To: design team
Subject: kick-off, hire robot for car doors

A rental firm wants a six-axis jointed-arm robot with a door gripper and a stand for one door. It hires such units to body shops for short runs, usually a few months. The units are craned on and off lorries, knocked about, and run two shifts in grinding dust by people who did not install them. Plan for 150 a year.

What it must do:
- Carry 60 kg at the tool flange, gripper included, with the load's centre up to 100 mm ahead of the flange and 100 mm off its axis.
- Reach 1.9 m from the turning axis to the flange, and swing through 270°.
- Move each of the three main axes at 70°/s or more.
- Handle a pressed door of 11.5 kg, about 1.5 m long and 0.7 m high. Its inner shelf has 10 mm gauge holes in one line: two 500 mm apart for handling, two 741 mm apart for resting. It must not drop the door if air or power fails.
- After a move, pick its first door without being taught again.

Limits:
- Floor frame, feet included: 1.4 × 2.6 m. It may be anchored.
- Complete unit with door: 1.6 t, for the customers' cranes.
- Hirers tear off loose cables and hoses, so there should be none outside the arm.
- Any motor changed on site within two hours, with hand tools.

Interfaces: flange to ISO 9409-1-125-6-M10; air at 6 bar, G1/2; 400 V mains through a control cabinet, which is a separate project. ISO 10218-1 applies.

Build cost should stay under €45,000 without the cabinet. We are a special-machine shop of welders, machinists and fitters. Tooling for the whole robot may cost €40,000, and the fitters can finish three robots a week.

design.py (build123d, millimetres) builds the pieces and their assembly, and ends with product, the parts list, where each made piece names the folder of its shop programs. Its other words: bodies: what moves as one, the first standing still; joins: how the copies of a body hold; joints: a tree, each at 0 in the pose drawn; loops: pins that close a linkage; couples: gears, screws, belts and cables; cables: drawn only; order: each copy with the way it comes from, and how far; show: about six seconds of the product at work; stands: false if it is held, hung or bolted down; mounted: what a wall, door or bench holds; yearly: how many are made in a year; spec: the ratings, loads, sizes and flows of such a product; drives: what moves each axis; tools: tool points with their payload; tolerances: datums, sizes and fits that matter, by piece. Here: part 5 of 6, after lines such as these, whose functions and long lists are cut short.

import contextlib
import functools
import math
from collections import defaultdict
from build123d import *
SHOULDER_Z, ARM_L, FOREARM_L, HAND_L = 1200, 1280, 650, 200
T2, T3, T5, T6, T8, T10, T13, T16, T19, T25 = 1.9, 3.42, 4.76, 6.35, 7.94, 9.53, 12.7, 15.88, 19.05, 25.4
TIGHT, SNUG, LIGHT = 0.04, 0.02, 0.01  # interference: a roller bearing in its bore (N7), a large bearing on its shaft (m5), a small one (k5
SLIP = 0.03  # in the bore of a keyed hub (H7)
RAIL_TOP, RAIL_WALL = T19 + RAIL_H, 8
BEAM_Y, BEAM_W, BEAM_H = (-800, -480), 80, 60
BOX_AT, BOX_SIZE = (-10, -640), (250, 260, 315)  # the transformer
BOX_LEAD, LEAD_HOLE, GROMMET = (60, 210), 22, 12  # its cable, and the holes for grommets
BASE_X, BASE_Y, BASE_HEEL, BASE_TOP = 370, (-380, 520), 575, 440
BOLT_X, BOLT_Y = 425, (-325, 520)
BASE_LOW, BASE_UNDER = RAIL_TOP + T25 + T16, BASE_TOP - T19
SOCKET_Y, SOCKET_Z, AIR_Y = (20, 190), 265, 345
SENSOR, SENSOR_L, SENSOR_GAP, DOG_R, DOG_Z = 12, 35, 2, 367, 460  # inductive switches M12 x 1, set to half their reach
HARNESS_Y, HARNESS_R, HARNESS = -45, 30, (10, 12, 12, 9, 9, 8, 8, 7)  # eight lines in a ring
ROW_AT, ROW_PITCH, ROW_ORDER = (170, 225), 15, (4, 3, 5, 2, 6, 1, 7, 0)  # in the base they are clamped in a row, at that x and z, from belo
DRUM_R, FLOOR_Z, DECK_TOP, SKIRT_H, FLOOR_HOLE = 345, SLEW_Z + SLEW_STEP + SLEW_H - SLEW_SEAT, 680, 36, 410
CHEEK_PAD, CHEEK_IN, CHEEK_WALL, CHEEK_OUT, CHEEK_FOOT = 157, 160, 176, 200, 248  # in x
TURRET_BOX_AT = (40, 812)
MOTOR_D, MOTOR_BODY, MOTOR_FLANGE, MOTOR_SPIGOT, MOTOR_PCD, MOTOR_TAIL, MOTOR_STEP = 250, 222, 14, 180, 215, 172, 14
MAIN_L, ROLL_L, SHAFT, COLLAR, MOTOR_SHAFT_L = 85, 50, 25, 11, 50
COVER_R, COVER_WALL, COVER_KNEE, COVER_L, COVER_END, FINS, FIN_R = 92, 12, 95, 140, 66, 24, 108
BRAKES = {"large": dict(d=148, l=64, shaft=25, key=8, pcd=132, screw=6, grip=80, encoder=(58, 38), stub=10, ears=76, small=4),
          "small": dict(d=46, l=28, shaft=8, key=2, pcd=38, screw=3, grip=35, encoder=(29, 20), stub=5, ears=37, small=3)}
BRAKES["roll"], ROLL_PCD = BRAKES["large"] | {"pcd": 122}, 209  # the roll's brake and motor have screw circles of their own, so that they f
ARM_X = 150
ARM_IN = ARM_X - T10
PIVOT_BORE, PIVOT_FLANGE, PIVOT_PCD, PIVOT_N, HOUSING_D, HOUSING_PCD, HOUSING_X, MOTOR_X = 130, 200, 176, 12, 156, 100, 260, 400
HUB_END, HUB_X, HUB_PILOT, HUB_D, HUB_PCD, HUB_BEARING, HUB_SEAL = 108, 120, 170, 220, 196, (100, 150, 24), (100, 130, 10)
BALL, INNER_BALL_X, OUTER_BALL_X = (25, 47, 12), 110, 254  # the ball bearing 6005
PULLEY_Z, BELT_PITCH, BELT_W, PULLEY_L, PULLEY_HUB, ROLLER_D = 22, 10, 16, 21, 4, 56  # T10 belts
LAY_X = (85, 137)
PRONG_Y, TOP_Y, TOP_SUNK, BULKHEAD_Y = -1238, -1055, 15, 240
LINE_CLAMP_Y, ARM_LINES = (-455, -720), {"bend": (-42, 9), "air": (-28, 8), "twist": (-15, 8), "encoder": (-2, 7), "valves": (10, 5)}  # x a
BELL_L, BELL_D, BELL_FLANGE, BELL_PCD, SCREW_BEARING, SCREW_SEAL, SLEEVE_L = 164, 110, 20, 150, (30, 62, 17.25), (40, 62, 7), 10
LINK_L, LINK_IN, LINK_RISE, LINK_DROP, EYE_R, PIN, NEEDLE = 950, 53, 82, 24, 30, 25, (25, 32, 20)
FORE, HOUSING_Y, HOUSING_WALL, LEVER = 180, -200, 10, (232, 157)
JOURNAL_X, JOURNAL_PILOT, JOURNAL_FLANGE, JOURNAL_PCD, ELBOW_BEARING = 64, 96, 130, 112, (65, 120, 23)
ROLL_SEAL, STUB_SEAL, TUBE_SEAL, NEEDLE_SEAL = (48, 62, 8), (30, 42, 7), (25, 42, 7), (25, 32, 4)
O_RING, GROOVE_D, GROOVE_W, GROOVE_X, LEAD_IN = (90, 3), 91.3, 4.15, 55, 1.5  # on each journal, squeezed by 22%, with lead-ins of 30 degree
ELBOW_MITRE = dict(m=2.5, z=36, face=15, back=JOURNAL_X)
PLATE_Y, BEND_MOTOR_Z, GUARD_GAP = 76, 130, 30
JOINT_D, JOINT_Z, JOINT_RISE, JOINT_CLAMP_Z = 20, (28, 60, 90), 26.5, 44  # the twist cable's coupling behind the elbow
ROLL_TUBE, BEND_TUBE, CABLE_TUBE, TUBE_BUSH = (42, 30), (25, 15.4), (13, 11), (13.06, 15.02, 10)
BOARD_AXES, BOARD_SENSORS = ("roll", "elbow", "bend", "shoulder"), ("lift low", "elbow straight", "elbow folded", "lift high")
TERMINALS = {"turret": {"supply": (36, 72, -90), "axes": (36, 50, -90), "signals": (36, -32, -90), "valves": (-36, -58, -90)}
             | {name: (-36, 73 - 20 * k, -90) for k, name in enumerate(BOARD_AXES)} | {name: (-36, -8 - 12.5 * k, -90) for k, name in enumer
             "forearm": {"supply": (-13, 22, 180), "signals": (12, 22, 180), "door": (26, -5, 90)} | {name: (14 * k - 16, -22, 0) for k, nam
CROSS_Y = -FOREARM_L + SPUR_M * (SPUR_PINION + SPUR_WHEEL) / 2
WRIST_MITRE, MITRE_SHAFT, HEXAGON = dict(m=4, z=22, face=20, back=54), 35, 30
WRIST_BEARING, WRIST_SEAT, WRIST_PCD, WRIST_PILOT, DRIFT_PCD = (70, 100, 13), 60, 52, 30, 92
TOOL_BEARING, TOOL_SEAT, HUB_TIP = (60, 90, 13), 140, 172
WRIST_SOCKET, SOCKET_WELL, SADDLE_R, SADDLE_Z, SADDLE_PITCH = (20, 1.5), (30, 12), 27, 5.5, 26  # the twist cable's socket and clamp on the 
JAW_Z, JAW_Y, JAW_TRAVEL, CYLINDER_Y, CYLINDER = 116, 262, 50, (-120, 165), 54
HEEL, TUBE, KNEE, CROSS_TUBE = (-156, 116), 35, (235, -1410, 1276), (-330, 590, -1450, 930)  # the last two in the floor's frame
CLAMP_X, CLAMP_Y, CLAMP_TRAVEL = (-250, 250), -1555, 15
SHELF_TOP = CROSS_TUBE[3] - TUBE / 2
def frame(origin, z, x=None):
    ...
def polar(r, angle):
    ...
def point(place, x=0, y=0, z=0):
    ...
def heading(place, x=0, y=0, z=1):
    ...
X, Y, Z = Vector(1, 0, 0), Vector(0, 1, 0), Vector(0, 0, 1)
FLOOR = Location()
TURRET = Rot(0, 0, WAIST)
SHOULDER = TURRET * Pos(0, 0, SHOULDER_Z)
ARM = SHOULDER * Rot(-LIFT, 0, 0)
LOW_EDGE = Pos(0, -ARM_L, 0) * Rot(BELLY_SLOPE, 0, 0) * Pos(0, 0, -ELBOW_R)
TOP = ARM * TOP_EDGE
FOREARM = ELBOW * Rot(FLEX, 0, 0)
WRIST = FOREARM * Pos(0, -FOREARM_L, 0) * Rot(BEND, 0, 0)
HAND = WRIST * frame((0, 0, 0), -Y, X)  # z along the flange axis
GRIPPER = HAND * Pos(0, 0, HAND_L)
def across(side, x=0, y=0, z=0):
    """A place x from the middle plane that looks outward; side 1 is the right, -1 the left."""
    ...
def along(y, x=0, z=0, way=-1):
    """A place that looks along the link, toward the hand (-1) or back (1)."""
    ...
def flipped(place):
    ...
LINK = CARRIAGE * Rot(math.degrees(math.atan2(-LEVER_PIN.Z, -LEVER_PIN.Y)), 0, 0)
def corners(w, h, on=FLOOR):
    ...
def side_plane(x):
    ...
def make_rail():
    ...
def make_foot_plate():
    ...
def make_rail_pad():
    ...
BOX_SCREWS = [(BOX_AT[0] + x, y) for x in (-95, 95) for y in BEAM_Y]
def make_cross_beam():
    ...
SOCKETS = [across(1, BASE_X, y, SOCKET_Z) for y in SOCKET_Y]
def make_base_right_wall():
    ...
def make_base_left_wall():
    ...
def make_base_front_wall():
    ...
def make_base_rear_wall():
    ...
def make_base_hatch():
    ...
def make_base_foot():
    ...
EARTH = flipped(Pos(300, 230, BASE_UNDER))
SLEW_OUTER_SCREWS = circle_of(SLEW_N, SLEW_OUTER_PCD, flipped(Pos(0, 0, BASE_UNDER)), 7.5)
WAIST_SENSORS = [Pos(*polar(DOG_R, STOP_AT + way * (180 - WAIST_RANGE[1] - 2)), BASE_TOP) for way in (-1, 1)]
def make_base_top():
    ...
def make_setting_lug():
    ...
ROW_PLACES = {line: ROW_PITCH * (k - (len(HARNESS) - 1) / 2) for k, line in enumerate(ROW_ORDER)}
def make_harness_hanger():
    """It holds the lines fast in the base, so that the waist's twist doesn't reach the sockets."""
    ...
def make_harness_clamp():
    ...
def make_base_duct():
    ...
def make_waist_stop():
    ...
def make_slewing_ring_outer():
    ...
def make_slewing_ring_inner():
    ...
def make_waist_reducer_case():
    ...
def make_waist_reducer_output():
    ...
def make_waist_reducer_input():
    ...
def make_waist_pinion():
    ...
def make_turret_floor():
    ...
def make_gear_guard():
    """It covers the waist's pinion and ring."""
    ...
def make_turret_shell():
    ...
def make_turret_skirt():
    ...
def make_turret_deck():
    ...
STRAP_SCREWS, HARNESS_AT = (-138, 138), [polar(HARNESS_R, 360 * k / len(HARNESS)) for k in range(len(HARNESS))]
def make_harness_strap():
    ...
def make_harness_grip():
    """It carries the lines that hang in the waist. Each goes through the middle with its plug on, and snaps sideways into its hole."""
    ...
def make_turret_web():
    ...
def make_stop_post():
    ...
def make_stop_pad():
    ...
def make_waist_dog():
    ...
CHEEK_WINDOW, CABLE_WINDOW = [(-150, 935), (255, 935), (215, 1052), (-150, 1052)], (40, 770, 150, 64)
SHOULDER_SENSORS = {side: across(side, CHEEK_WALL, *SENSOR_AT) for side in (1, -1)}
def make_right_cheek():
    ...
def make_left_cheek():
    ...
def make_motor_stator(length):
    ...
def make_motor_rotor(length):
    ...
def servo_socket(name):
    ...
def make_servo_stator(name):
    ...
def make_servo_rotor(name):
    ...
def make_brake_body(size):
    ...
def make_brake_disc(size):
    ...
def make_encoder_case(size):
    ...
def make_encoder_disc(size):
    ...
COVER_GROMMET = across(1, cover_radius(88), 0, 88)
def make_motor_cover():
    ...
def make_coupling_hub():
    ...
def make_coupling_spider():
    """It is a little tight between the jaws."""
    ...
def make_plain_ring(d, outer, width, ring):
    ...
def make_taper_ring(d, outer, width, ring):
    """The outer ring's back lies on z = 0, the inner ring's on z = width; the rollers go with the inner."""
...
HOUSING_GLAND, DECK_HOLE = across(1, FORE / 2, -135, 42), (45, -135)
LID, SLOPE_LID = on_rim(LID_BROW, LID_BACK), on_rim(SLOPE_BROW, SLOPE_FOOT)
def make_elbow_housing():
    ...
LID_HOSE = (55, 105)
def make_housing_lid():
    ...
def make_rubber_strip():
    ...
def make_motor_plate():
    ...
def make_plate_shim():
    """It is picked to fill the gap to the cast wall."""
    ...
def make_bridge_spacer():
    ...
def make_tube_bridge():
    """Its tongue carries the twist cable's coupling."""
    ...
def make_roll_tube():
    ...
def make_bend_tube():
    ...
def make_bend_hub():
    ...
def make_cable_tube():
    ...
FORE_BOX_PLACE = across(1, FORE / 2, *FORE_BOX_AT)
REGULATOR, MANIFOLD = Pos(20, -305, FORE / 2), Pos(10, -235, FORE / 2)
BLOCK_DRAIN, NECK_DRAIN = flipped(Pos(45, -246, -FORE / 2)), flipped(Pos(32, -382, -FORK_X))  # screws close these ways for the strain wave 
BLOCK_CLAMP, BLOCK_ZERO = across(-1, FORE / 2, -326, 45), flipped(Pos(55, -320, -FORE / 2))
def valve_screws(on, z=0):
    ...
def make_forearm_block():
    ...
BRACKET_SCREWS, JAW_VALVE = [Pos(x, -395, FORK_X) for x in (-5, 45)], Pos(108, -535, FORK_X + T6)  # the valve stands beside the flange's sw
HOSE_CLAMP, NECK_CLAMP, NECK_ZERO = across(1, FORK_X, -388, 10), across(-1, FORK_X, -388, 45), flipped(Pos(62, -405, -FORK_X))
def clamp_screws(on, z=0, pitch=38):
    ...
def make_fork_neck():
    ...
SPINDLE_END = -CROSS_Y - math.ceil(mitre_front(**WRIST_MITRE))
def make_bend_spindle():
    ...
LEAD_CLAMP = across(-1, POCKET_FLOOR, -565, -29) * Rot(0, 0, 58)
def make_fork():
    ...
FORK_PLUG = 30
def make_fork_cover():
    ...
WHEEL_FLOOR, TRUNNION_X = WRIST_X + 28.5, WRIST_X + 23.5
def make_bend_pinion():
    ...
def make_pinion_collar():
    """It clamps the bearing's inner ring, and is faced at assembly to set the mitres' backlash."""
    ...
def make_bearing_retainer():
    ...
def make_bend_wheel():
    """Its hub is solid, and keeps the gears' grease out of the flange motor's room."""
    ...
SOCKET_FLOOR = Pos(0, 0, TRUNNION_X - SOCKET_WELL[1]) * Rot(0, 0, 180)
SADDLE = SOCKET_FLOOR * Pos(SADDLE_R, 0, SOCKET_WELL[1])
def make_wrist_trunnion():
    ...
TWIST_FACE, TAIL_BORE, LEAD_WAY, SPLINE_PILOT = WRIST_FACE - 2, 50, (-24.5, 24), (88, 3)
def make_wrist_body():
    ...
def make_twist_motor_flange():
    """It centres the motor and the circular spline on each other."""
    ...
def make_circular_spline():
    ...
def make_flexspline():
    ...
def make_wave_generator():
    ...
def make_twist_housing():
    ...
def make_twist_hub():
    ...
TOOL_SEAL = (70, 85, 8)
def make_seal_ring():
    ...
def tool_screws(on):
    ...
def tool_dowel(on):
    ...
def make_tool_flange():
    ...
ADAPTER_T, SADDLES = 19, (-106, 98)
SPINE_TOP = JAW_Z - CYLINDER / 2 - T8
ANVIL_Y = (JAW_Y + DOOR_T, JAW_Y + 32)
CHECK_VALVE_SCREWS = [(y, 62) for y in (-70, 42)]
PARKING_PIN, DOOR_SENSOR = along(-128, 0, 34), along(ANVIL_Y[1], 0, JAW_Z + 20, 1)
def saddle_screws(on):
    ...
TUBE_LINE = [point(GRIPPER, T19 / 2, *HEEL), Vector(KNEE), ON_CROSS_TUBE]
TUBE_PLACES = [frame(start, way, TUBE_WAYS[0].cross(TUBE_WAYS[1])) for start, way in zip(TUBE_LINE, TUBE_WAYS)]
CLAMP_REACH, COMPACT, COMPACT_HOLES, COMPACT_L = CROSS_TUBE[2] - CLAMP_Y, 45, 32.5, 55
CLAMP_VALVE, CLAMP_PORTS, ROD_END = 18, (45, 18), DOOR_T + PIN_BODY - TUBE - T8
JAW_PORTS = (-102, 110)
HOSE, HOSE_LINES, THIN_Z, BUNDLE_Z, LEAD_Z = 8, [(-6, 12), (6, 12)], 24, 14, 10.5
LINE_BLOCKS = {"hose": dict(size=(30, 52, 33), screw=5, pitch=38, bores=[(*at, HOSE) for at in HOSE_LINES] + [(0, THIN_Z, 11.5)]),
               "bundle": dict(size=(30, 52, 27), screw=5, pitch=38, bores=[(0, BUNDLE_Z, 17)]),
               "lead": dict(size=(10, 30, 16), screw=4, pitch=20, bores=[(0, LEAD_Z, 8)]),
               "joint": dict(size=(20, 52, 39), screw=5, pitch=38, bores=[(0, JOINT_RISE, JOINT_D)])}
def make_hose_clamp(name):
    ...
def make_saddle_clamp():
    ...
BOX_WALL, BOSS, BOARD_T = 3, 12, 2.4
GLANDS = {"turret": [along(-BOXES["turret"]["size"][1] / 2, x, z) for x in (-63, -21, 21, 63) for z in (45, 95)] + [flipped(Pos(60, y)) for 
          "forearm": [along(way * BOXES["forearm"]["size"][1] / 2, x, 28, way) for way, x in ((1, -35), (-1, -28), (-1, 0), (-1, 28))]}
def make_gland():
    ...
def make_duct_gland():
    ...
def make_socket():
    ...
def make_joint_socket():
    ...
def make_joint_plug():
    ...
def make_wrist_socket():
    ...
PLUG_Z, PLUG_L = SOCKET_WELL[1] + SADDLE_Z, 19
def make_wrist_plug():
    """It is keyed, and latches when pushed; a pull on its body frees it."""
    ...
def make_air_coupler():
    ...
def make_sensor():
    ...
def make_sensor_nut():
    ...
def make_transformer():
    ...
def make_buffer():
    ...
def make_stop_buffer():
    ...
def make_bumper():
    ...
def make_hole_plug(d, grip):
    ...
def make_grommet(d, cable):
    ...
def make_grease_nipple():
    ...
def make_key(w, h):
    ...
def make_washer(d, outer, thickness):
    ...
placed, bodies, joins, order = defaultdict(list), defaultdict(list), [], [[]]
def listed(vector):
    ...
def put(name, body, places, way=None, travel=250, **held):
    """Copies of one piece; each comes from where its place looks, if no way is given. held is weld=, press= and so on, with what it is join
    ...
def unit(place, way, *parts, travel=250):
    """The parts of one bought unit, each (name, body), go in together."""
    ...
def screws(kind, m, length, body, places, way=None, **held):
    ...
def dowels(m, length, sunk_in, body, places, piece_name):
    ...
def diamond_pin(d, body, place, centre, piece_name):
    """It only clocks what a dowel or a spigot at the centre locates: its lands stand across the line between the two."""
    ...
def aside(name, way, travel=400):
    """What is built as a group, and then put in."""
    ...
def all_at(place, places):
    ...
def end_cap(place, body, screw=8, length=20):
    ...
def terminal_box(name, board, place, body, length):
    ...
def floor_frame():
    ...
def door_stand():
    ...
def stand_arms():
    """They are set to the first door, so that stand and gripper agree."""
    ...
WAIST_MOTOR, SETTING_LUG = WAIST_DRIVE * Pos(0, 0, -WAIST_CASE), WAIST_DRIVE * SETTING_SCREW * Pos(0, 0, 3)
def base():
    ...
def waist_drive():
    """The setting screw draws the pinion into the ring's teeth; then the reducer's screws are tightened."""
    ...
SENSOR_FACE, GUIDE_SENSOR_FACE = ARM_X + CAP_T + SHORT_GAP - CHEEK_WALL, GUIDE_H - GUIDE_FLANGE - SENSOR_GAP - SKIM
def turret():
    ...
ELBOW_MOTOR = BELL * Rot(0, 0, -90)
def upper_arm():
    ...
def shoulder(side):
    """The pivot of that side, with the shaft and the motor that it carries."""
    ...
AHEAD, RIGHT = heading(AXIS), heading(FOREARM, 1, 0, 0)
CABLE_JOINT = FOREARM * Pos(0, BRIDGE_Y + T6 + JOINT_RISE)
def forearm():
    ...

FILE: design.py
def elbow():
    with aside("forearm", -heading(ARM, 0, 1, 0), 600):
        forearm()
    for side in (1, -1):
        outside = ARM * elbow_side(side, ARM_X)
        put("Cup shim", "arm", ARM * elbow_side(side, 0), -heading(ARM, 0, 1, 0), 250)
        screws("sunk", 10, 25, "arm", cup_screws(outside))  # they hold the cup while its dowels are driven, and are torqued after
        put("Pull dowel 10x24", "arm", cup_dowels(outside), travel=40, press=f"Elbow cup-{1 + (side < 0)}")
    end_cap(FOREARM * across(-1, LAY_X[1]), "elbow stub")
    for side, name, plug in ((1, "right", "Elbow plug"), (-1, "left", "Pulley plug")):
        put(plug, "arm", ARM * elbow_side(side, ARM_X), press=f"Arm {name} side-1")
    for name, x in (("Shoulder belt", LAY_X[0]), ("Elbow belt", LAY_X[1] - PULLEY_L)):
        put(name, "arm", ARM * side_plane(-x - (PULLEY_L + BELT_W) / 2), "wound")  # endless: looped over the lay axle and the elbow's pulley while those are loose
    guard = ARM * GUARD
    from_below = [heading(guard, 0, 0, -300), heading(guard, 0, -400, 0)]
    put("Guard spacer", "arm", all_at(ARM, guard_screws(-ARM_IN)), [RIGHT * 72, *from_below])
    put("Belt guard", "arm", guard, [RIGHT * 72, *from_below])
    screws("cap", 5, 80, "arm", all_at(ARM, guard_screws(GUARD_X + T2)), [RIGHT * 85, *from_below])
    with aside("link", heading(LINK), 400):
        web = put("Link web", "link", LINK * Pos(0, 0, EYE_R))
        for side, x in ((1, LINK_IN), (-1, -LINK_IN - T8)):
            put("Link doubler", "link", LINK * Pos(x + side * T8), RIGHT * side, weld=put("Link side", "link", LINK * Pos(x), RIGHT * side, weld=web))
    for k, side in enumerate((1, -1), 1):
        put("Link stub", "link", LINK * across(side), travel=60, press=f"Link bearing inner-{k}")
        screws("sunk", 6, 12, "link", stub_screws(LINK * across(side, LINK_OUT + 6)))
    put("Link pin", "link", LINK * across(1, 0, -LINK_L))
    screws("set", 4, 12, "link", [LINK * Pos(side * (LINK_IN + T8 / 2), -LINK_L, STUB_D / 2 + 12) for side in (1, -1)])
    for side in (1, -1):
        end_cap(LINK * across(side, FORE / 2 + 0.3, -LINK_L), "link")
    put("Hood", "arm", TOP)
    screws("button", 5, 10, "arm", [ARM * p for side in (1, -1) for p in hood_screws(side, ARM_X + T2)])
    put("Belly cover", "arm", ARM, -heading(ARM * LOW_EDGE))
    screws("cap", 4, 10, "arm", [ARM * p for side in (1, -1) for p in belly_screws(side, -T2)])


def valves():
    for name, at in (("Regulator", REGULATOR), ("Valve block", MANIFOLD)):
        put(name, "forearm", FOREARM * at)
        screws("cap", 5, 16, "forearm", valve_screws(FOREARM * at, 8))
    for body, drain in (("forearm", BLOCK_DRAIN), ("fork", NECK_DRAIN)):
        screws("cap", 6, 10, body, [FOREARM * drain])
    put("Valve bracket", "fork", FOREARM)
    screws("cap", 5, 12, "fork", [FOREARM * p * Pos(0, 0, T6) for p in BRACKET_SCREWS])
    put("Jaw valve", "fork", FOREARM * JAW_VALVE)
    screws("cap", 5, 14, "fork", valve_screws(FOREARM * JAW_VALVE, 8))
    put("Hose clamp", "fork", FOREARM * HOSE_CLAMP)
    screws("cap", 5, 40, "fork", clamp_screws(FOREARM * HOSE_CLAMP, LINE_BLOCKS["hose"]["size"][2]))
    for body, at in (("forearm", BLOCK_CLAMP), ("fork", NECK_CLAMP)):
        put("Bundle clamp", body, FOREARM * at)
        screws("cap", 5, 35, body, clamp_screws(FOREARM * at, LINE_BLOCKS["bundle"]["size"][2]))
    terminal_box("forearm", "Valve board", FOREARM * FORE_BOX_PLACE, "forearm", 10)


CLAMPS = [Pos(x, CLAMP_Y, SHELF_TOP + TUBE) for x in CLAMP_X]


def gripper():
    out, right = heading(GRIPPER), heading(GRIPPER, 1, 0, 0)
    diamond_pin(10, "tool", *tool_dowel(GRIPPER), GRIPPER, "Tool flange-1")
    with aside("gripper", out, 60):
        adapter = put("Gripper adapter", "tool", GRIPPER)
        spine = put("Gripper spine", "tool", GRIPPER, weld=adapter)
        put("Cylinder saddle", "tool", [GRIPPER * Pos(0, y, SPINE_TOP) for y in SADDLES], weld=spine)
        upper = put("Upper outrigger", "tool", TUBE_PLACES[0], weld=spine)
        lower = put("Lower outrigger", "tool", TUBE_PLACES[1], weld=upper)
        cross = put("Cross tube", "tool", frame((CROSS_TUBE[0], *CROSS_TUBE[2:]), X, Y), -Z, weld=lower)
        put("Clamp anvil", "tool", [p * Pos(0, 0, -TUBE - T8) for p in CLAMPS], -Z, weld=cross)
        put("Clamp bridge", "tool", CLAMPS, -Y, weld=cross)
        dowels(12, 80, 22, "tool", [GRIPPER * PARKING_PIN], spine)  # parking pin
        put("Sensor", "tool", flipped(GRIPPER * DOOR_SENSOR * Pos(0, 0, ANVIL_Y[0] - ANVIL_Y[1] + 1)), heading(GRIPPER, 0, 1, 0), 60)
        put("Sensor nut", "tool", GRIPPER * DOOR_SENSOR, travel=20)
        for k, at in enumerate(all_at(Pos(0, 0, T8), CLAMPS), 1):
            with aside(f"door clamp {k}", Z, 100):
                unit(at, Z, ("Clamp barrel", "tool"), ("Clamp piston", f"clamp {k}"))
                put("Locating pin", f"clamp {k}", flipped(at * Pos(0, 0, ROD_END)), travel=30)
            screws("cap", 5, 60, "tool", corners(COMPACT_HOLES, COMPACT_HOLES, at * Pos(0, 0, COMPACT_L)))
    screws("cap", 10, 35, "tool", tool_screws(GRIPPER * Pos(0, 0, ADAPTER_T)), [out * 200])
    unit(GRIPPER * Pos(0, 0, JAW_Z), out, ("Jaw barrel", "tool"), ("Jaw piston", "jaw"), travel=100)
    for k, side in enumerate((-1, 1)):
        screws("cap", 6, 16, "tool", [saddle_screws(flipped(GRIPPER * Pos(0, y, SPINE_TOP)))[k] for y in SADDLES], [-out * 20, right * side * 150])
    put("Check valve", "tool", GRIPPER, right, 80)
    screws("cap", 6, 45, "tool", [GRIPPER * across(1, T19 / 2 + 33, *p) for p in CHECK_VALVE_SCREWS])
    put("Door panel", "tool", FLOOR, [-right * 80, -Y * 400])
    order[-1][-1]["aside"] = {copy: listed(Z * CLAMP_TRAVEL) for k in (1, 2) for copy in bodies[f"clamp {k}"]}


TURRET_BOX = TURRET * across(1, CHEEK_OUT, *TURRET_BOX_AT)
BASE_BOLTS = [Pos(side * BOLT_X, y, BASE_LOW) for side in (1, -1) for y in BOLT_Y]

floor_frame()
with aside("pedestal", Z, 500):
    base()
    with aside("turret", Z, 200):
        turret()
    screws("cap", 12, 40, "base", SLEW_OUTER_SCREWS)
    waist_drive()
put("Washer", "base", BASE_BOLTS, travel=30)
screws("hex", 24, 45, "base", all_at(Pos(0, 0, 4), BASE_BOLTS))
put("Transformer", "base", Pos(*BOX_AT, RAIL_TOP + BEAM_H))
screws("cap", 8, 16, "base", [Pos(x, y, RAIL_TOP + BEAM_H + 6) for x, y in BOX_SCREWS])
with aside("upper arm", Z, 900):
    upper_arm()
shoulder(1)
shoulder(-1)
elbow()
valves()
terminal_box("turret", "Brake board", TURRET_BOX, "turret", 16)
gripper()
door_stand()
stand_arms()


# Harness. Each way is a list of (body, point).


def way_on(body, place, *points):
    return [(body, point(place, *p)) for p in points]


def cable(d, *ways, finish="black rubber"):
    stations = sum(ways, [])
    spots = [spot for _, spot in stations]
    runs = [(b - a) / (b - a).length ** 2 for a, b in zip(spots, spots[1:])]
    return {"d": d, "finish": finish, "through": [[body, listed(spot), listed((before + after).normalized())] for (body, spot), before, after in zip(stations, runs[:1] + runs, runs + runs[-1:])]}


def from_socket(k, y, z):
    return way_on("base", SOCKETS[k], (z, y, -24), (z, y, -70))


def to_row(socket, y, z, k):
    """From a socket, in an S to the line's place in the base's clamp."""
    start, end = point(SOCKETS[socket], z, y, -70), Vector(ROW_AT[0] + 25, HARNESS_Y, ROW_AT[1] + ROW_PLACES[k])
    turns = [start + (end - start) * share + X * by for share, by in ((0.15, -22), (0.85, 22))] if socket else []
    return from_socket(socket, y, z) + [("base", spot) for spot in turns] + up_the_waist(k)


def to_signal_socket(y, z, u, v):
    """The screened pairs of a motor's cable leave it behind the power socket."""
    return way_on("base", SOCKETS[0], (z, y, -50), (z, y + 14, -72)) + way_on("base", SOCKETS[1], (v, u - 18, -72), (v, u, -48), (v, u, -24))


def up_the_waist(k):
    """The lines hang in a ring from the grip on the turret's deck, and twist between it and the clamp in the base."""
    (x, y), z = HARNESS_AT[k], ROW_AT[1] + ROW_PLACES[k]
    clamped = [(ROW_AT[0] + u, HARNESS_Y, z) for u in (25, 10, -10, -25)]
    return way_on("base", FLOOR, *clamped, (x + 42, HARNESS_Y + y / 2, z + 32), (x, HARNESS_Y + y, 385), (x, HARNESS_Y + y, 450)) + way_on("turret", TURRET, (2 * x, 2 * y - 20, 570), (x, y, 650), (x, y, DECK_TOP), (x, y, 700), (x, y, 715))


def through_cheek(side, y, z=CABLE_WINDOW[1]):
    return way_on("turret", TURRET, (side * 110, y, z), (side * 160, y, z))


def to_armature(place, body):
    x, z = MOTOR_BODY / 2 + 26, -MOTOR_FLANGE - 18
    return way_on(body, place, (x + 50, 0, z), (x, 0, z))


def to_encoder(place, length, body):
    z = -length - COVER_GROMMET.position.Z
    return way_on(body, place, (COVER_R + 60, 0, z), (COVER_R - 5, 0, z), (BRAKES["large"]["encoder"][0] / 2, 0, z))


def from_box(name, k, terminal):
    """From a plug or terminal of the box's board, out through a gland."""
    box, (x, y, angle) = TURRET_BOX if name == "turret" else FOREARM * FORE_BOX_PLACE, TERMINALS[name][terminal]
    lead = [(2.5, 0, BOSS + 10), (2.5, 0, BOSS + 35)] if name == "turret" else [(2.5, -5, BOSS + 8)]
    return way_on(name, box * Pos(x, y) * Rot(0, 0, angle), *lead) + way_on(name, box * GLANDS[name][k], *[(0, 0, -45)] * (k > 7), (0, 0, -9), (0, 0, 0), (0, 0, 20), (0, 0, 28))


def box_to_turret(k, terminal):
    """From the turret's box, behind it and in through the cheek."""
    x, _, z = (TURRET.inverse() * TURRET_BOX * GLANDS["turret"][k]).position
    lane, y, low = 772 + 9 * k, 10 * k - 8, CABLE_WINDOW[1] + 3 * k
    return from_box("turret", k, terminal) + way_on("turret", TURRET, ((x + 188) / 2, -168, (z + lane) / 2), (188, -125, lane), (188, -50, lane), (168, y, low), (110, y, low))


def into_arm(x):
    return way_on("turret", TURRET, (x, 0, 860), (x, 20, 1020)) + way_on("arm", ARM, (x, -40, -10))


def along_arm(line):
    """Behind guard and partition, through two clamps and a fold that pays out the 160 mm which the elbow takes, and in a loop behind the elbow."""
    x = ARM_LINES[line][0]
    bight = lambda y, z, angles: [(y + u, z + v) for u, v in (polar(32, angle) for angle in angles)]
    fold = (*bight(-870, 72, range(100, 271, 34)), *bight(-810, 8, range(90, -91, -36)), (-900, -18))
    clamped = [station for at in LINE_CLAMPS for station in way_on("arm", TOP * at, *((x, y, -LINE_DROP) for y in (30, 10, -10, -30)))]
    return into_arm(x) + way_on("arm", ARM, (x, -270, 55)) + clamped + way_on("arm", ARM, *((x, y, z) for y, z in (*fold, (-972, 5), (-1085, 25), (-1135, 95))))


def to_bulkhead(x):
    """In a bow that follows the shoulder."""
    return way_on("turret", TURRET, (x, 25, 860), (x, 120, 930), (x, 150, 1010), (x, 70, 1085)) + way_on("arm", TOP, (x, 60, -190), (x, BULKHEAD_Y - 40, -95), (x, BULKHEAD_END + 5, -95))


def through_plate(x, z):
    return way_on("forearm", FOREARM, (0.8 * x, 178, z - 5), (x, 125, z), (x, PLATE_Y - 10, z))


def beside(way, u, v):
    """A line of a bundle, which keeps its place (u, v) round the bundle's middle; u starts out along the forearm."""
    spots, sideways, line = [spot for _, spot in way], -AHEAD, []
    for (body, spot), before, after in zip(way, spots[:1] + spots, spots[1:] + spots[-1:]):
        run = (after - before).normalized()
        sideways = (sideways - run * sideways.dot(run)).normalized()
        line.append((body, spot + sideways * u + sideways.cross(run) * v))
    return line


def past_roll(k):
    """Seven lines, in a loop of 900 mm between two clamps on the left; half a turn round the fork's neck takes 750 mm of it."""
    through = [(x, 0, BUNDLE_Z) for x in (-28, -15, 15, 28)]
    loop = way_on("forearm", FOREARM, (-125, -316, -40), (-215, -262, -95), (-340, -195, -115), (-425, -200, -112)) + way_on("fork", FOREARM, (-420, -275, -105), (-320, -330, -100), (-200, -372, -80), (-122, -388, -30))
    middle = (way_on("forearm", FOREARM, (-86, -326, 104)) + way_on("forearm", FOREARM * BLOCK_CLAMP, *through) + loop + way_on("fork", FOREARM * NECK_CLAMP, *through[::-1])
              + way_on("fork", FOREARM, (-88, -388, 106), (-45, -388, 118)))
    return beside(middle, *polar(5.6 * (k > 0), 60 * k))


def past_wrist(y, z):
    """Through the hose clamp at (y, z), and in a loop that leaves 900 mm to the gripper; half a twist with the wrist straight takes 800."""
    loop = way_on("fork", GRIPPER, (150, -214, -39), (290, -136, -22)) + way_on("tool", GRIPPER, (410, -50, -5), (390, 3, 44), (210, -34, 105))
    return beside(way_on("fork", FOREARM * HOSE_CLAMP, *((x, 0, THIN_Z) for x in (-40, -15, 15, 30))) + loop, y, THIN_Z - z)


def thin_line(k):
    """One of the five that pass roll and wrist."""
    u, v = polar(3.5, 72 * k)
    return past_roll(k + 2) + way_on("fork", FOREARM, (40, u - 388, 118 + v), (100, u - 388, 107 + v)) + past_wrist(u, THIN_Z + v)


def on_outrigger(off, up):
    return [("tool", a + (b - a) * share + Vector(-0.7 * off, off, up)) for a, b in zip(TUBE_LINE, TUBE_LINE[1:]) for share in (0.25, 0.55, 0.9)] + [("tool", TUBE_LINE[2] + Vector(-50, off + 4, 8 + up))]


def to_clamp(k):
    """Two lines for each clamp, one to shut it and one to open it; they are tied to the jaw's hoses and to the outrigger."""
    u, v, port = 4.2 * (k // 2), 4.2 * (k % 2), CLAMP_PORTS[k % 2]
    return (way_on("forearm", FOREARM * MANIFOLD, (-34, -8 * k, 24), (-68 + 5 * k, -20 - 6 * k, 20), (-70 + 2 * k, -68, 16)) + thin_line(k) + way_on("tool", GRIPPER, (140 + u, v - 100, 165))
            + on_outrigger(30 + u, v - 2)[1:] + way_on("tool", CLAMPS[k // 2], (170, 132 + u, 4 + v), (60, 124 + u, 10 + v), (0, 75, port), (0, COMPACT / 2 + CLAMP_VALVE, port)))


def to_joint_plug():
    bow = [(0, 28 + u, JOINT_Z[2] + 4 + v) for u, v in (polar(28, angle) for angle in range(0, 181, 30))]
    return way_on("forearm", CABLE_JOINT, (0, 46, 20), *bow, (0, 0, JOINT_Z[2]))


def to_wrist_socket():
    """From the coupling through the cable tube, where it twists with the roll, and the fork's left pocket, where it winds up between two clamps like a clock spring as the wrist bends."""
    spiral = [(-TRUNNION_X - SADDLE_Z, *polar(r, angle)) for r, angle in ((75, -62), (75, -120), (75, -180), (74, -240), (72, -300), (68, -360), (66, -420))]
    hook = [(6 + u, v - 24, SADDLE_Z) for u, v in (polar(24, angle) for angle in (-30, 0, 30, 60, 90))]
    bow = [(0, u - JOINT_RISE, v + JOINT_RISE) for u, v in (polar(JOINT_RISE, angle) for angle in range(0, -91, -30))]
    return (way_on("forearm", CABLE_JOINT, (0, 0, JOINT_Z[0]), *bow, (0, -JOINT_RISE - T6, 0)) + way_on("forearm", FOREARM, (0, -SPINDLE_END + 5, 0))
            + way_on("fork", FOREARM, (0, -SPINDLE_END - 2, 0), (-9, CROSS_Y + 9, 0), (-31, CROSS_Y, 0), (-53, CROSS_Y, 0), (-74, CROSS_Y - 7.5, -4.5))
            + way_on("fork", FOREARM * LEAD_CLAMP, *((u, 0, LEAD_Z) for u in (-25, -5, 5, 15))) + way_on("fork", FOREARM * Pos(0, -FOREARM_L), *spiral[:2])
            + way_on("wrist", FOREARM * Pos(0, -FOREARM_L), *spiral[2:]) + way_on("wrist", WRIST * across(-1) * SADDLE, *hook, (PLUG_L - SADDLE_R, 0, SADDLE_Z)))


NEAR_MOTOR, FAR_MOTOR = (flipped(SHOULDER * across(side, MOTOR_X)) for side in (1, -1))
BEND_MOTOR, TWIST_MOTOR = FOREARM * along(PLATE_Y, 0, BEND_MOTOR_Z, 1), HAND * Pos(0, 0, TWIST_FACE)
MOTOR_PINS = {"waist": (10, 8), "shoulder": (10, -8), "elbow": (-4, 0), "roll": (-2, 14), "bend": (-2, -14), "twist": (-15, -6)}  # on the power socket
PALE, AIR = "#b9ad98 plastic", "black plastic"
CHECK_X, CHECK_TOP, PORT_TOP, WAIST_TAIL = 40, SPINE_TOP + 5, JAW_Z + 43, DOG_Z - BASE_TOP - SENSOR_GAP - SENSOR_L

# Supply: the cabinet, which is left out, rectifies the 400 V mains (fused 50 A, 34 kVA) to a 560 V link, with one inverter for each brushless motor. They take,
# rated and peak: 12 and 21 A for waist, shoulder and elbow; 3 and 6 A roll; 2 and 5 A bend; 1 and 3 A twist; 24 kW if all run at their ratings.
# The stop button, the gate of the cell's fence, the motors' thermal cut-outs and the limit sensors open the link's contactor and all brake outputs.
#   control supply, the green case: 400 V in and 24 V, 20 A out by one cable to the power socket; it feeds the brakes (7.4 A) and valves, sensors and encoders (1.2 A)
#   brakes: each has its own fused output in the cabinet, and a key switch there frees one at a time while the drives are off
#   encoders: absolute over 4096 turns, without a battery, so every axis knows its place at power-up and is held within its range
#   earth: one wire from the power socket to its own screw in the base, and a core in each motor's cable, which bonds the link that carries the motor
#   thermal protectors: a screened pair in each motor's cable, which crosses behind the sockets to a pole of its own on the signal socket, with one common return
#   waist motor: its own cable (4 x 1.5 and a pair) from the power socket; its brake, encoder and two limit sensors from the signal socket
#   shoulder and elbow (4 x 1.5 and a pair), roll and bend motors (4 x 0.5 and a pair): one torsion cable each from the power socket, up the waist
#   their brakes and encoders: one trunk to the brake board in the turret's box, and from a keyed plug there one cable each
#   twist motor: a hybrid cable of 12 cores: 4 x 0.34 from the power socket, and four screened pairs (brake, encoder supply, encoder data, protector) from the signal socket.
#     It parts at a coupling behind the elbow and ends in a plug under the fork's left cover; the forearm's length is threaded from there, and its contacts are then clipped into the coupling
#   poles: the power socket uses 29 of its 31 (six motors 24, control supply 4, earth), the signal socket 48 of its 52 (trunks 23, waist 12, twist 6, protectors 7)
#   shoulder and elbow limit sensors: a second trunk to the brake board, and a keyed plug each; valves and door sensor: on from there to the valve board in the forearm's box
# Air: 6 bar through the coupler, a non-return valve and the regulator to three 5/2 valves, each with two lines to its cylinder. Without current the valves shut
# jaw and clamps, and each cylinder has its own pilot check valve, so the door stays held when current or air fails or a hose breaks.
cables = [
    cable(16, way_on("base", Pos(BOX_LEAD[0], 0, BOX_LEAD[1]), (0, BOX_AT[1] + BOX_SIZE[1] / 2, 0), (0, BASE_Y[0] - 10, 0), (0, BASE_Y[0] + 20, 0), (170, -110, 95)), from_socket(0, -14, 6)[::-1]),
    cable(4, from_socket(0, 16, 0), way_on("base", EARTH, (0, 120, 60), (0, 40, 6), (0, 6, 0.5)), finish="#9fb81e plastic"),
    cable(12, from_socket(0, *MOTOR_PINS["waist"]), to_armature(WAIST_MOTOR, "base")),
    cable(7, from_socket(1, 8, 8), to_encoder(WAIST_MOTOR, MAIN_L, "base")),
    *(cable(4, from_socket(1, y, -10), way_on("base", at, (0, 0, -110), (0, 0, WAIST_TAIL))) if at.position.X < 300 else
      cable(4, from_socket(1, y, -10), way_on("base", at, (-35, 0, -90), (-8, 0, -45), (0, 0, WAIST_TAIL))) for y, at in zip((4, 10), WAIST_SENSORS)),
    cable(12, to_row(0, *MOTOR_PINS["shoulder"], 1), way_on("turret", TURRET, (70, 50, 762), (140, 75, 768), (176, 80, 786), (188, 80, 820), (188, 80, 915), (260, 50, 965)), to_armature(NEAR_MOTOR, "turret")),
    cable(9, to_row(0, *MOTOR_PINS["roll"], 3), through_cheek(-1, 60), way_on("turret", TURRET, (-250, 50, 800), (-400, 10, 920)), to_armature(FAR_MOTOR, "turret")),
    cable(12, to_row(0, *MOTOR_PINS["elbow"], 2), to_bulkhead(0), way_on("arm", TOP, (0, 290, -88)), to_armature(ELBOW_MOTOR, "arm")[1:]),
    cable(9, to_row(0, *MOTOR_PINS["bend"], 4), along_arm("bend"), through_plate(-60, 82), way_on("forearm", FOREARM, (-68, 25, 100), (-72, -15, 126)), way_on("forearm", BEND_MOTOR * servo_socket("bend"), (0, 0, -2))),
    cable(8, to_row(0, *MOTOR_PINS["twist"], 6), along_arm("twist"), to_joint_plug()),
    cable(8, to_wrist_socket()),
    cable(8, way_on("wrist", WRIST * across(-1) * SOCKET_FLOOR, (0, 0, -9)), way_on("wrist", TWIST_MOTOR * servo_socket("twist"), (0, 0, 3), (0, 0, -5))),  # the motor's own lead
    *(cable(5 if name == "twist" else 3, to_signal_socket(*pin, *polar(17, 150 + 25 * k))) for k, (name, pin) in enumerate(MOTOR_PINS.items())),
    cable(4, way_on("wrist", HAND, (-29, 0, -15), (-29, 0, -30), (-25, 0, -40), (-BRAKES["small"]["encoder"][0] / 2, 0, -44))),
    cable(10, to_row(1, -8, 0, 0), box_to_turret(6, "axes")[::-1]),
    cable(4, from_box("turret", 6, "supply")[:3]),  # the trunk's 24 V cores
    cable(7, to_row(1, -4, 12, 7), box_to_turret(2, "signals")[::-1]),
    cable(7, from_box("turret", 0, "shoulder"), way_on("turret", TURRET, (270, -160, 915), (330, -100, 985), (520, -10, 985)), to_encoder(NEAR_MOTOR, MAIN_L, "turret"), finish="grey rubber"),
    cable(7, box_to_turret(1, "roll"), through_cheek(-1, 30), way_on("turret", TURRET, (-280, 20, 790), (-490, 0, 920)), to_encoder(FAR_MOTOR, ROLL_L, "turret")),
    cable(7, box_to_turret(3, "elbow"), to_bulkhead(-25), way_on("arm", TOP, (-35, 350, -130)), to_encoder(ELBOW_MOTOR, MAIN_L, "arm")),
    cable(7, box_to_turret(5, "bend"), along_arm("encoder"), through_plate(52, 85), way_on("forearm", FOREARM, (56, -20, 90), (52, -62, 112), (BRAKES["small"]["d"] / 2, -68, BEND_MOTOR_Z))),
    cable(3, way_on("forearm", FOREARM * Pos(0, 0, BEND_MOTOR_Z), (40, -66, -8), (36, -80, -4), (26, -88, 0), (BRAKES["small"]["encoder"][0] / 2, -89, 0))),  # its branch to the encoder
    cable(5, box_to_turret(7, "valves"), along_arm("valves"), through_plate(60, 81), way_on("forearm", FOREARM, (58, -40, 81), (47, -110, 88)), way_on("forearm", FOREARM * Pos(*DECK_HOLE), (0, 3, 66), (12, 0, 46)),
          way_on("forearm", FOREARM * HOUSING_GLAND, (0, 0, -12), (0, 0, 25)), way_on("forearm", FOREARM, (126, -140, 42), (130, -151, 41)), from_box("forearm", 0, "signals")[::-1]),
    cable(3, from_box("forearm", 0, "supply")[:3]),  # its 24 V cores
    cable(4, way_on("turret", TURRET * SHOULDER_SENSORS[-1], (0, 0, SENSOR_FACE + SENSOR_L), (8, 0, 42), (45, -35, 50), (125, -105, 30)), through_cheek(-1, 5)[::-1], from_box("turret", 8, "lift low")[::-1]),
    cable(4, way_on("turret", TURRET * SHOULDER_SENSORS[1], (0, 0, SENSOR_FACE + SENSOR_L), (0, -4, 40), (20, -45, 62), (80, -50, 69)), from_box("turret", 4, "lift high")[::-1]),
    *(cable(4, way_on("arm", TOP * at, (0, 0, GUIDE_SENSOR_FACE - SENSOR_L), (0, 0, -25), (-16, by, -62)), way_on("arm", ARM, (x, *over)), into_arm(x)[::-1], way_on("turret", TURRET, (90, 30, 765)), from_box("turret", k, name)[::-1])
      for at, by, over, x, k, name in zip(GUIDE_SENSORS, (-15, 50), ((-110, 60), (-270, 55)), (14, 4), (9, 10), BOARD_SENSORS[1:])),
    cable(4, from_box("forearm", 1, "clamp 1"), way_on("forearm", FOREARM, (112, -340, 65), (85, -290, 150), (60, -245, 195), (41, -235, 200))),
    cable(4, from_box("forearm", 1, "clamp 2"), way_on("forearm", FOREARM, (116, -340, 68), (89, -290, 153), (62, -245, 215), (25, -235, 238), (-4, -235, 228), (-7, -235, 212))),
    cable(5, from_box("forearm", 2, "jaw"), way_on("forearm", FOREARM, (120, -348, 30), (92, -344, 99), (50, -340, 104), (-40, -338, 104)), past_roll(1), way_on("fork", FOREARM, (20, -405, 140)),
          way_on("fork", FOREARM * JAW_VALVE, (-25, 60, 102), (0, -5, 134), (0, -47, 140), (0, -64, 122), (0, -64, 101))),
    cable(4, from_box("forearm", 3, "door"), way_on("forearm", FOREARM, (126, -349, 10), (96, -349, 102), (50, -347, 104), (-40, -344, 104)), thin_line(4),
          way_on("tool", GRIPPER, (100, -45, 120), (60, 10, 70), (54, 90, 40), (18, 190, 34), (14, 280, 56), (10, 322, 105)), way_on("tool", GRIPPER * DOOR_SENSOR, (0, 0, 20), (0, 0, ANVIL_Y[0] - ANVIL_Y[1] + 1 + SENSOR_L))),
    cable(8, way_on("base", across(1, BASE_X, AIR_Y, SOCKET_Z), (0, 0, -12), (0, -10, -70), (55, -200, -110), (62, -365, -140)), up_the_waist(5), along_arm("air"), through_plate(-50, 82), way_on("forearm", FOREARM, (-52, -50, 84)),
          way_on("forearm", FOREARM * SLOPE_LID * Pos(*LID_HOSE), (0, 0, -15), (0, 0, 25)), way_on("forearm", FOREARM, (-55, -230, 150), (-45, -295, 128), (-8, -305, 125)), finish=AIR),
    cable(6, way_on("forearm", FOREARM * REGULATOR, (-7, -34, 55), (-30, -34, 50), (-75, -25, 24)), past_roll(0), way_on("fork", FOREARM, (40, -400, 120)), way_on("fork", FOREARM * JAW_VALVE, (0, 90, 18), (0, 60, 18)), finish=AIR),
    cable(6, way_on("forearm", FOREARM * REGULATOR, (7, -34, 30), (30, -34, 30), (54, -10, 26), (50, 40, 24), (24, 62, 24)), finish=AIR),
    *(cable(HOSE, way_on("fork", FOREARM * JAW_VALVE, (24, 10 + 12 * k, 34 - 14 * k), (58, 40 + 12 * k, 26 - 14 * k), (25, 120 + 12 * k, -2)), past_wrist(*line),
            way_on("tool", GRIPPER, (90, y, 138), (CHECK_X + 6, y, 120), (CHECK_X, y, CHECK_TOP)), finish=PALE) for k, (line, y) in enumerate(zip(HOSE_LINES, (-62, -80)))),
    cable(4, way_on("tool", GRIPPER, (CHECK_X, -48, CHECK_TOP), (CHECK_X, -50, 145), (20, -75, 182), (2, -98, 180), (0, JAW_PORTS[0], PORT_TOP)), finish=AIR),
    cable(4, way_on("tool", GRIPPER, (CHECK_X, -36, CHECK_TOP), (CHECK_X, -30, 135), (25, 15, 172), (5, 90, 185), (0, JAW_PORTS[1], PORT_TOP)), finish=AIR),
    *(cable(4, to_clamp(k), finish=PALE) for k in range(2 * len(CLAMPS))),
]


if __name__ == "__main__":
    assembly = Compound(children=[
        *[at * make_rail() for at in placed["Rail"]],  # Rail
        *[at * make_foot_plate() for at in placed["Foot plate"]],  # Foot plate
        *[at * make_rail_pad() for at in placed["Rail pad"]],  # Rail pad
        *[at * make_cross_beam() for at in placed["Cross beam"]],  # Cross beam
        *[at * make_base_top() for at in placed["Base top"]],  # Base top
        *[at * make_base_right_wall() for at in placed["Base right wall"]],  # Base right wall
        *[at * make_base_left_wall() for at in placed["Base left wall"]],  # Base left wall
        *[at * make_base_front_wall() for at in placed["Base front wall"]],  # Base front wall
        *[at * make_base_rear_wall() for at in placed["Base rear wall"]],  # Base rear wall
        *[at * make_base_foot() for at in placed["Base foot"]],  # Base foot
        *[at * make_base_duct() for at in placed["Base duct"]],  # Base duct
        *[at * make_setting_lug() for at in placed["Setting lug"]],  # Setting lug
        *[at * make_harness_hanger() for at in placed["Harness hanger"]],  # Harness hanger
        *[at * make_harness_clamp() for at in placed["Harness clamp"]],  # Harness clamp
        *[at * make_waist_stop() for at in placed["Waist stop"]],  # Waist stop
        *[at * make_buffer() for at in placed["Buffer"]],  # Buffer
        *[at * make_sensor() for at in placed["Sensor"]],  # Sensor
        *[at * make_sensor() for at in placed["Short-reach sensor"]],  # Short-reach sensor
        *[at * make_sensor_nut() for at in placed["Sensor nut"]],  # Sensor nut
        *[at * make_socket() for at in placed["Power socket"]],  # Power socket
        *[at * make_socket() for at in placed["Signal socket"]],  # Signal socket
        *[at * make_duct_gland() for at in placed["Duct gland"]],  # Duct gland
        *[at * make_air_coupler() for at in placed["Air coupler"]],  # Air coupler
        *[at * make_grommet(LEAD_HOLE, 16) for at in placed["Large grommet"]],  # Large grommet
        *[at * make_washer(6.4, 12, 1) for at in placed["Earth lug"]],  # Earth lug
        *[at * make_washer(6.4, 11, 0.7) for at in placed["Toothed washer"]],  # Toothed washer
        *[at * make_waist_reducer_case() for at in placed["Waist reducer case"]],  # Waist reducer case
        *[at * make_waist_reducer_output() for at in placed["Waist reducer output"]],  # Waist reducer output
        *[at * make_waist_reducer_input() for at in placed["Waist reducer input"]],  # Waist reducer input
        *[at * make_motor_stator(MAIN_L) for at in placed["Main motor stator"]],  # Main motor stator
        *[at * make_motor_rotor(MAIN_L) for at in placed["Main motor rotor"]],  # Main motor rotor
        *[at * make_brake_body("large") for at in placed["Large brake"]],  # Large brake
        *[at * make_brake_disc("large") for at in placed["Large brake disc"]],  # Large brake disc
        *[at * make_encoder_case("large") for at in placed["Large encoder"]],  # Large encoder
        *[at * make_encoder_disc("large") for at in placed["Large encoder disc"]],  # Large encoder disc
        *[at * make_motor_cover() for at in placed["Motor cover"]],  # Motor cover
        *[at * make_grommet(GROMMET, 8) for at in placed["Grommet"]],  # Grommet
        *[at * make_waist_pinion() for at in placed["Waist pinion"]],  # Waist pinion
        *[at * make_axle_cap() for at in placed["Axle cap"]],  # Axle cap
        *[at * make_base_hatch() for at in placed["Base hatch"]],  # Base hatch
        *[at * make_turret_floor() for at in placed["Turret floor"]],  # Turret floor
        *[at * make_gear_guard() for at in placed["Gear guard"]],  # Gear guard
        *[at * make_turret_shell() for at in placed["Turret shell"]],  # Turret shell
        *[at * make_turret_deck() for at in placed["Turret deck"]],  # Turret deck
        *[at * make_turret_skirt() for at in placed["Turret skirt"]],  # Turret skirt
        *[at * make_turret_web() for at in placed["Turret web"]],  # Turret web
        *[at * make_waist_dog() for at in placed["Waist dog"]],  # Waist dog
        *[at * make_stop_post() for at in placed["Stop post"]],  # Stop post
        *[at * make_stop_pad() for at in placed["Stop pad"]],  # Stop pad
        *[at * make_stop_buffer() for at in placed["Stop buffer"]],  # Stop buffer
        *[at * make_right_cheek() for at in placed["Right cheek"]],  # Right cheek
        *[at * make_left_cheek() for at in placed["Left cheek"]],  # Left cheek
        *[at * make_slewing_ring_inner() for at in placed["Slewing ring inner"]],  # Slewing ring inner
        *[at * make_slewing_ring_outer() for at in placed["Slewing ring outer"]],  # Slewing ring outer
        *[at * make_harness_strap() for at in placed["Harness strap"]],  # Harness strap
        *[at * make_harness_grip() for at in placed["Harness grip"]],  # Harness grip
        *[at * make_bumper() for at in placed["Bumper"]],  # Bumper
        *[at * make_washer(25, 44, 4) for at in placed["Washer"]],  # Washer
        *[at * make_transformer() for at in placed["Transformer"]],  # Transformer
        *[at * make_arm_right_side() for at in placed["Arm right side"]],  # Arm right side
        *[at * make_reducer_pad() for at in placed["Reducer pad"]],  # Reducer pad
        *[at * make_arm_top() for at in placed["Arm top"]],  # Arm top
        *[at * make_arm_bulkhead() for at in placed["Arm bulkhead"]],  # Arm bulkhead
        *[at * make_bracket_wall() for at in placed["Bracket wall"]],  # Bracket wall
        *[at * make_bracket_gusset() for at in placed["Bracket gusset"]],  # Bracket gusset
        *[at * make_bracket_foot() for at in placed["Bracket foot"]],  # Bracket foot
        *[at * make_arm_throat() for at in placed["Arm throat"]],  # Arm throat
        *[at * make_arm_torque_tube() for at in placed["Arm torque tube"]],  # Arm torque tube
        *[at * make_arm_tie() for at in placed["Arm tie"]],  # Arm tie
        *[at * make_arm_partition() for at in placed["Arm partition"]],  # Arm partition
        *[at * make_arm_left_side() for at in placed["Arm left side"]],  # Arm left side
        *[at * make_hub_pad() for at in placed["Hub pad"]],  # Hub pad
        *[at * make_arm_boss() for at in placed["Arm boss"]],  # Arm boss
        *[at * make_arm_rib() for at in placed["Arm rib"]],  # Arm rib
        *[at * make_stop_lug() for at in placed["Stop lug"]],  # Stop lug
        *[at * make_line_clamp() for at in placed["Line clamp"]],  # Line clamp
        *[at * make_shoulder_reducer_case() for at in placed["Shoulder reducer case"]],  # Shoulder reducer case
        *[at * make_shoulder_reducer_carrier() for at in placed["Shoulder reducer carrier"]],  # Shoulder reducer carrier
        *[at * make_shoulder_reducer_input() for at in placed["Shoulder reducer input"]],  # Shoulder reducer input
        *[at * make_arm_hub() for at in placed["Arm hub"]],  # Arm hub
        *[at * make_plain_ring(*HUB_BEARING, "outer") for at in placed["Shoulder bearing outer"]],  # Shoulder bearing outer
        *[at * make_plain_ring(*HUB_BEARING, "inner") for at in placed["Shoulder bearing inner"]],  # Shoulder bearing inner
        *[at * make_shaft_seal(120, HUB_BEARING[1], 12) for at in placed["Shoulder seal"]],  # Shoulder seal
        *[at * make_shaft_seal(*HUB_SEAL) for at in placed["Hub seal"]],  # Hub seal
        *[at * make_end_washer() for at in placed["End washer"]],  # End washer
        *[at * make_arm_axle() for at in placed["Arm axle"]],  # Arm axle
        *[at * make_lay_pulley() for at in placed["Lay pulley"]],  # Lay pulley
        *[at * make_plain_ring(*BALL, "inner") for at in placed["Ball bearing inner"]],  # Ball bearing inner
        *[at * make_plain_ring(*BALL, "outer") for at in placed["Ball bearing outer"]],  # Ball bearing outer
        *[at * make_axle_ring() for at in placed["Axle ring"]],  # Axle ring
        *[at * make_tension_roller() for at in placed["Tension roller"]],  # Tension roller
        *[at * make_guide_rail() for at in placed["Guide rail"]],  # Guide rail
        *[at * make_guide_block() for at in placed["Guide block"]],  # Guide block
        *[at * make_carriage() for at in placed["Carriage"]],  # Carriage
        *[at * make_swivel_ring("outer") for at in placed["Link bearing outer"]],  # Link bearing outer
        *[at * make_swivel_ring("inner") for at in placed["Link bearing inner"]],  # Link bearing inner
        *[at * make_striker() for at in placed["Striker"]],  # Striker
        *[at * make_needle_bearing() for at in placed["Needle bearing"]],  # Needle bearing
        *[at * make_ball_screw() for at in placed["Ball screw"]],  # Ball screw
        *[at * make_ball_nut() for at in placed["Ball nut"]],  # Ball nut
        *[at * make_taper_ring(*SCREW_BEARING, "outer") for at in placed["Screw bearing outer"]],  # Screw bearing outer
        *[at * make_taper_ring(*SCREW_BEARING, "inner") for at in placed["Screw bearing inner"]],  # Screw bearing inner
        *[at * make_screw_housing() for at in placed["Screw housing"]],  # Screw housing
        *[at * make_shaft_seal(*SCREW_SEAL) for at in placed["Screw seal"]],  # Screw seal
        *[at * make_seal_sleeve() for at in placed["Seal sleeve"]],  # Seal sleeve
        *[at * make_grease_nipple() for at in placed["Grease nipple"]],  # Grease nipple
        *[at * make_lock_nut() for at in placed["Lock nut"]],  # Lock nut
        *[at * make_key(8, 7) for at in placed["Key"]],  # Key
        *[at * make_coupling_hub() for at in placed["Coupling hub"]],  # Coupling hub
        *[at * make_coupling_spider() for at in placed["Coupling spider"]],  # Coupling spider
        *[at * make_shoulder_flange() for at in placed["Shoulder flange"]],  # Shoulder flange
        *[at * make_shoulder_shaft() for at in placed["Shoulder shaft"]],  # Shoulder shaft
        *[at * make_shaft_spacer() for at in placed["Shaft spacer"]],  # Shaft spacer
        *[at * make_drive_housing() for at in placed["Drive housing"]],  # Drive housing
        *[at * make_roll_drive_housing() for at in placed["Roll drive housing"]],  # Roll drive housing
        *[at * make_shoulder_trunnion() for at in placed["Shoulder trunnion"]],  # Shoulder trunnion
        *[at * make_pulley() for at in placed["Pulley"]],  # Pulley
        *[at * make_motor_stator(ROLL_L) for at in placed["Roll motor stator"]],  # Roll motor stator
        *[at * make_motor_rotor(ROLL_L) for at in placed["Roll motor rotor"]],  # Roll motor rotor
        *[at * make_brake_body("roll") for at in placed["Roll brake"]],  # Roll brake
        *[at * make_brake_disc("large") for at in placed["Roll brake disc"]],  # Roll brake disc
        *[at * make_elbow_housing() for at in placed["Elbow housing"]],  # Elbow housing
        *[at * make_mitre_case() for at in placed["Mitre case"]],  # Mitre case
        *[at * make_seal_carrier() for at in placed["Seal carrier"]],  # Seal carrier
        *[at * make_shaft_seal(*ROLL_SEAL) for at in placed["Roll seal"]],  # Roll seal
        *[at * make_elbow_journal() for at in placed["Elbow journal"]],  # Elbow journal
        *[at * make_oil_cap() for at in placed["Oil cap"]],  # Oil cap
        *[at * make_breather() for at in placed["Breather"]],  # Breather
        *[at * make_o_ring(*O_RING) for at in placed["O-ring"]],  # O-ring
        *[at * make_elbow_stub() for at in placed["Elbow stub"]],  # Elbow stub
        *[at * make_shaft_seal(*STUB_SEAL) for at in placed["Stub seal"]],  # Stub seal
        *[at * make_mitre_gear(*ELBOW_MITRE.values(), SHAFT, SLIP) for at in placed["Stub mitre gear"]],  # Stub mitre gear
        *[at * make_forearm_block() for at in placed["Forearm block"]],  # Forearm block
        *[at * make_unit_housing(40) for at in placed["Roll reducer housing"]],  # Roll reducer housing
        *[at * make_unit_output(40) for at in placed["Roll reducer output"]],  # Roll reducer output
        *[at * make_unit_input(40) for at in placed["Roll reducer input"]],  # Roll reducer input
        *[at * make_roll_tube() for at in placed["Roll tube"]],  # Roll tube
        *[at * make_needle_seal() for at in placed["Needle seal"]],  # Needle seal
        *[at * make_key(8, 6) for at in placed["Flat key"]],  # Flat key
        *[at * make_mitre_gear(*ELBOW_MITRE.values(), ROLL_TUBE[0], -SNUG) for at in placed["Roll mitre gear"]],  # Roll mitre gear
        *[at * make_fork_neck() for at in placed["Fork neck"]],  # Fork neck
        *[at * make_motor_plate() for at in placed["Motor plate"]],  # Motor plate
        *[at * make_shaft_seal(*TUBE_SEAL) for at in placed["Tube seal"]],  # Tube seal
        *[at * make_plate_shim() for at in placed["Plate shim"]],  # Plate shim
        *[at * make_servo_stator("bend") for at in placed["Bend motor stator"]],  # Bend motor stator
        *[at * make_servo_rotor("bend") for at in placed["Bend motor rotor"]],  # Bend motor rotor
        *[at * make_brake_body("small") for at in placed["Small brake"]],  # Small brake
        *[at * make_brake_disc("small") for at in placed["Small brake disc"]],  # Small brake disc
        *[at * make_encoder_case("small") for at in placed["Small encoder"]],  # Small encoder
        *[at * make_encoder_disc("small") for at in placed["Small encoder disc"]],  # Small encoder disc
        *[at * make_unit_housing(32) for at in placed["Bend reducer housing"]],  # Bend reducer housing
        *[at * make_unit_output(32) for at in placed["Bend reducer output"]],  # Bend reducer output
        *[at * make_unit_input(32) for at in placed["Bend reducer input"]],  # Bend reducer input
        *[at * make_bend_hub() for at in placed["Bend hub"]],  # Bend hub
        *[at * make_bend_tube() for at in placed["Bend tube"]],  # Bend tube
        *[at * make_bend_spindle() for at in placed["Bend spindle"]],  # Bend spindle
        *[at * make_washer(*TUBE_BUSH) for at in placed["Tube bush"]],  # Tube bush
        *[at * make_washer(35.1, 45, 1) for at in placed["Gear shim"]],  # Gear shim
        *[at * make_mitre_gear(*WRIST_MITRE.values(), MITRE_SHAFT, -SNUG, HEXAGON) for at in placed["Wrist mitre gear"]],  # Wrist mitre gear
        *[at * make_belt("bend") for at in placed["Bend belt"]],  # Bend belt
        *[at * make_bridge_spacer() for at in placed["Bridge spacer"]],  # Bridge spacer
        *[at * make_tube_bridge() for at in placed["Tube bridge"]],  # Tube bridge
        *[at * make_cable_tube() for at in placed["Cable tube"]],  # Cable tube
        *[at * make_grommet(CABLE_TUBE[1], 9) for at in placed["Tube grommet"]],  # Tube grommet
        *[at * make_hose_clamp("joint") for at in placed["Joint clamp"]],  # Joint clamp
        *[at * make_joint_socket() for at in placed["Joint socket"]],  # Joint socket
        *[at * make_joint_plug() for at in placed["Joint plug"]],  # Joint plug
        *[at * make_fork() for at in placed["Fork"]],  # Fork
        *[at * make_pinion_collar() for at in placed["Pinion collar"]],  # Pinion collar
        *[at * make_roller_ring(*WRIST_BEARING, "inner") for at in placed["Pinion bearing inner"]],  # Pinion bearing inner
        *[at * make_roller_ring(*WRIST_BEARING, "outer") for at in placed["Pinion bearing outer"]],  # Pinion bearing outer
        *[at * make_bearing_retainer() for at in placed["Bearing retainer"]],  # Bearing retainer
        *[at * make_bend_pinion() for at in placed["Bend pinion"]],  # Bend pinion
        *[at * make_hose_clamp("lead") for at in placed["Lead clamp"]],  # Lead clamp
        *[at * make_wrist_body() for at in placed["Wrist body"]],  # Wrist body
        *[at * make_twist_motor_flange() for at in placed["Twist motor flange"]],  # Twist motor flange
        *[at * make_servo_stator("twist") for at in placed["Twist motor stator"]],  # Twist motor stator
        *[at * make_servo_rotor("twist") for at in placed["Twist motor rotor"]],  # Twist motor rotor
        *[at * make_wave_generator() for at in placed["Wave generator"]],  # Wave generator
        *[at * make_washer(5.3, 20, 1.5) for at in placed["Shaft washer"]],  # Shaft washer
        *[at * make_circular_spline() for at in placed["Circular spline"]],  # Circular spline
        *[at * make_twist_housing() for at in placed["Twist housing"]],  # Twist housing
        *[at * make_roller_ring(*TOOL_BEARING, "inner") for at in placed["Flange bearing inner"]],  # Flange bearing inner
        *[at * make_roller_ring(*TOOL_BEARING, "outer") for at in placed["Flange bearing outer"]],  # Flange bearing outer
        *[at * make_twist_hub() for at in placed["Twist hub"]],  # Twist hub
        *[at * make_flexspline() for at in placed["Flexspline"]],  # Flexspline
        *[at * make_seal_ring() for at in placed["Seal ring"]],  # Seal ring
        *[at * make_shaft_seal(*TOOL_SEAL) for at in placed["Flange seal"]],  # Flange seal
        *[at * make_tool_flange() for at in placed["Tool flange"]],  # Tool flange
        *[at * make_roller_ring(*WRIST_BEARING, "inner") for at in placed["Wrist bearing inner"]],  # Wrist bearing inner
        *[at * make_roller_ring(*WRIST_BEARING, "outer") for at in placed["Wrist bearing outer"]],  # Wrist bearing outer
        *[at * make_bend_wheel() for at in placed["Bend wheel"]],  # Bend wheel
        *[at * make_fork_cover() for at in placed["Fork cover"]],  # Fork cover
        *[at * make_hole_plug(FORK_PLUG, 2.5) for at in placed["Fork plug"]],  # Fork plug
        *[at * make_wrist_trunnion() for at in placed["Wrist trunnion"]],  # Wrist trunnion
        *[at * make_wrist_socket() for at in placed["Wrist socket"]],  # Wrist socket
        *[at * make_wrist_plug() for at in placed["Wrist plug"]],  # Wrist plug
        *[at * make_saddle_clamp() for at in placed["Saddle clamp"]],  # Saddle clamp
        *[at * make_housing_lid() for at in placed["Housing lid"]],  # Housing lid
        *[at * make_rubber_strip() for at in placed["Rubber strip"]],  # Rubber strip
        *[at * make_gland() for at in placed["Gland"]],  # Gland
        *[at * make_washer(65.1, 80, 1) for at in placed["Shim ring"]],  # Shim ring

        *[at * make_plain_ring(*ELBOW_BEARING, "outer") for at in placed["Elbow bearing outer"]],  # Elbow bearing outer
        *[at * make_plain_ring(*ELBOW_BEARING, "inner") for at in placed["Elbow bearing inner"]],  # Elbow bearing inner
        *[at * make_elbow_cup() for at in placed["Elbow cup"]],  # Elbow cup
        *[at * make_cup_shim() for at in placed["Cup shim"]],  # Cup shim
        *[at * make_hole_plug(PLUG_D[1], 4) for at in placed["Elbow plug"]],  # Elbow plug
        *[at * make_hole_plug(PLUG_D[-1], 4) for at in placed["Pulley plug"]],  # Pulley plug
        *[at * make_belt("shoulder") for at in placed["Shoulder belt"]],  # Shoulder belt
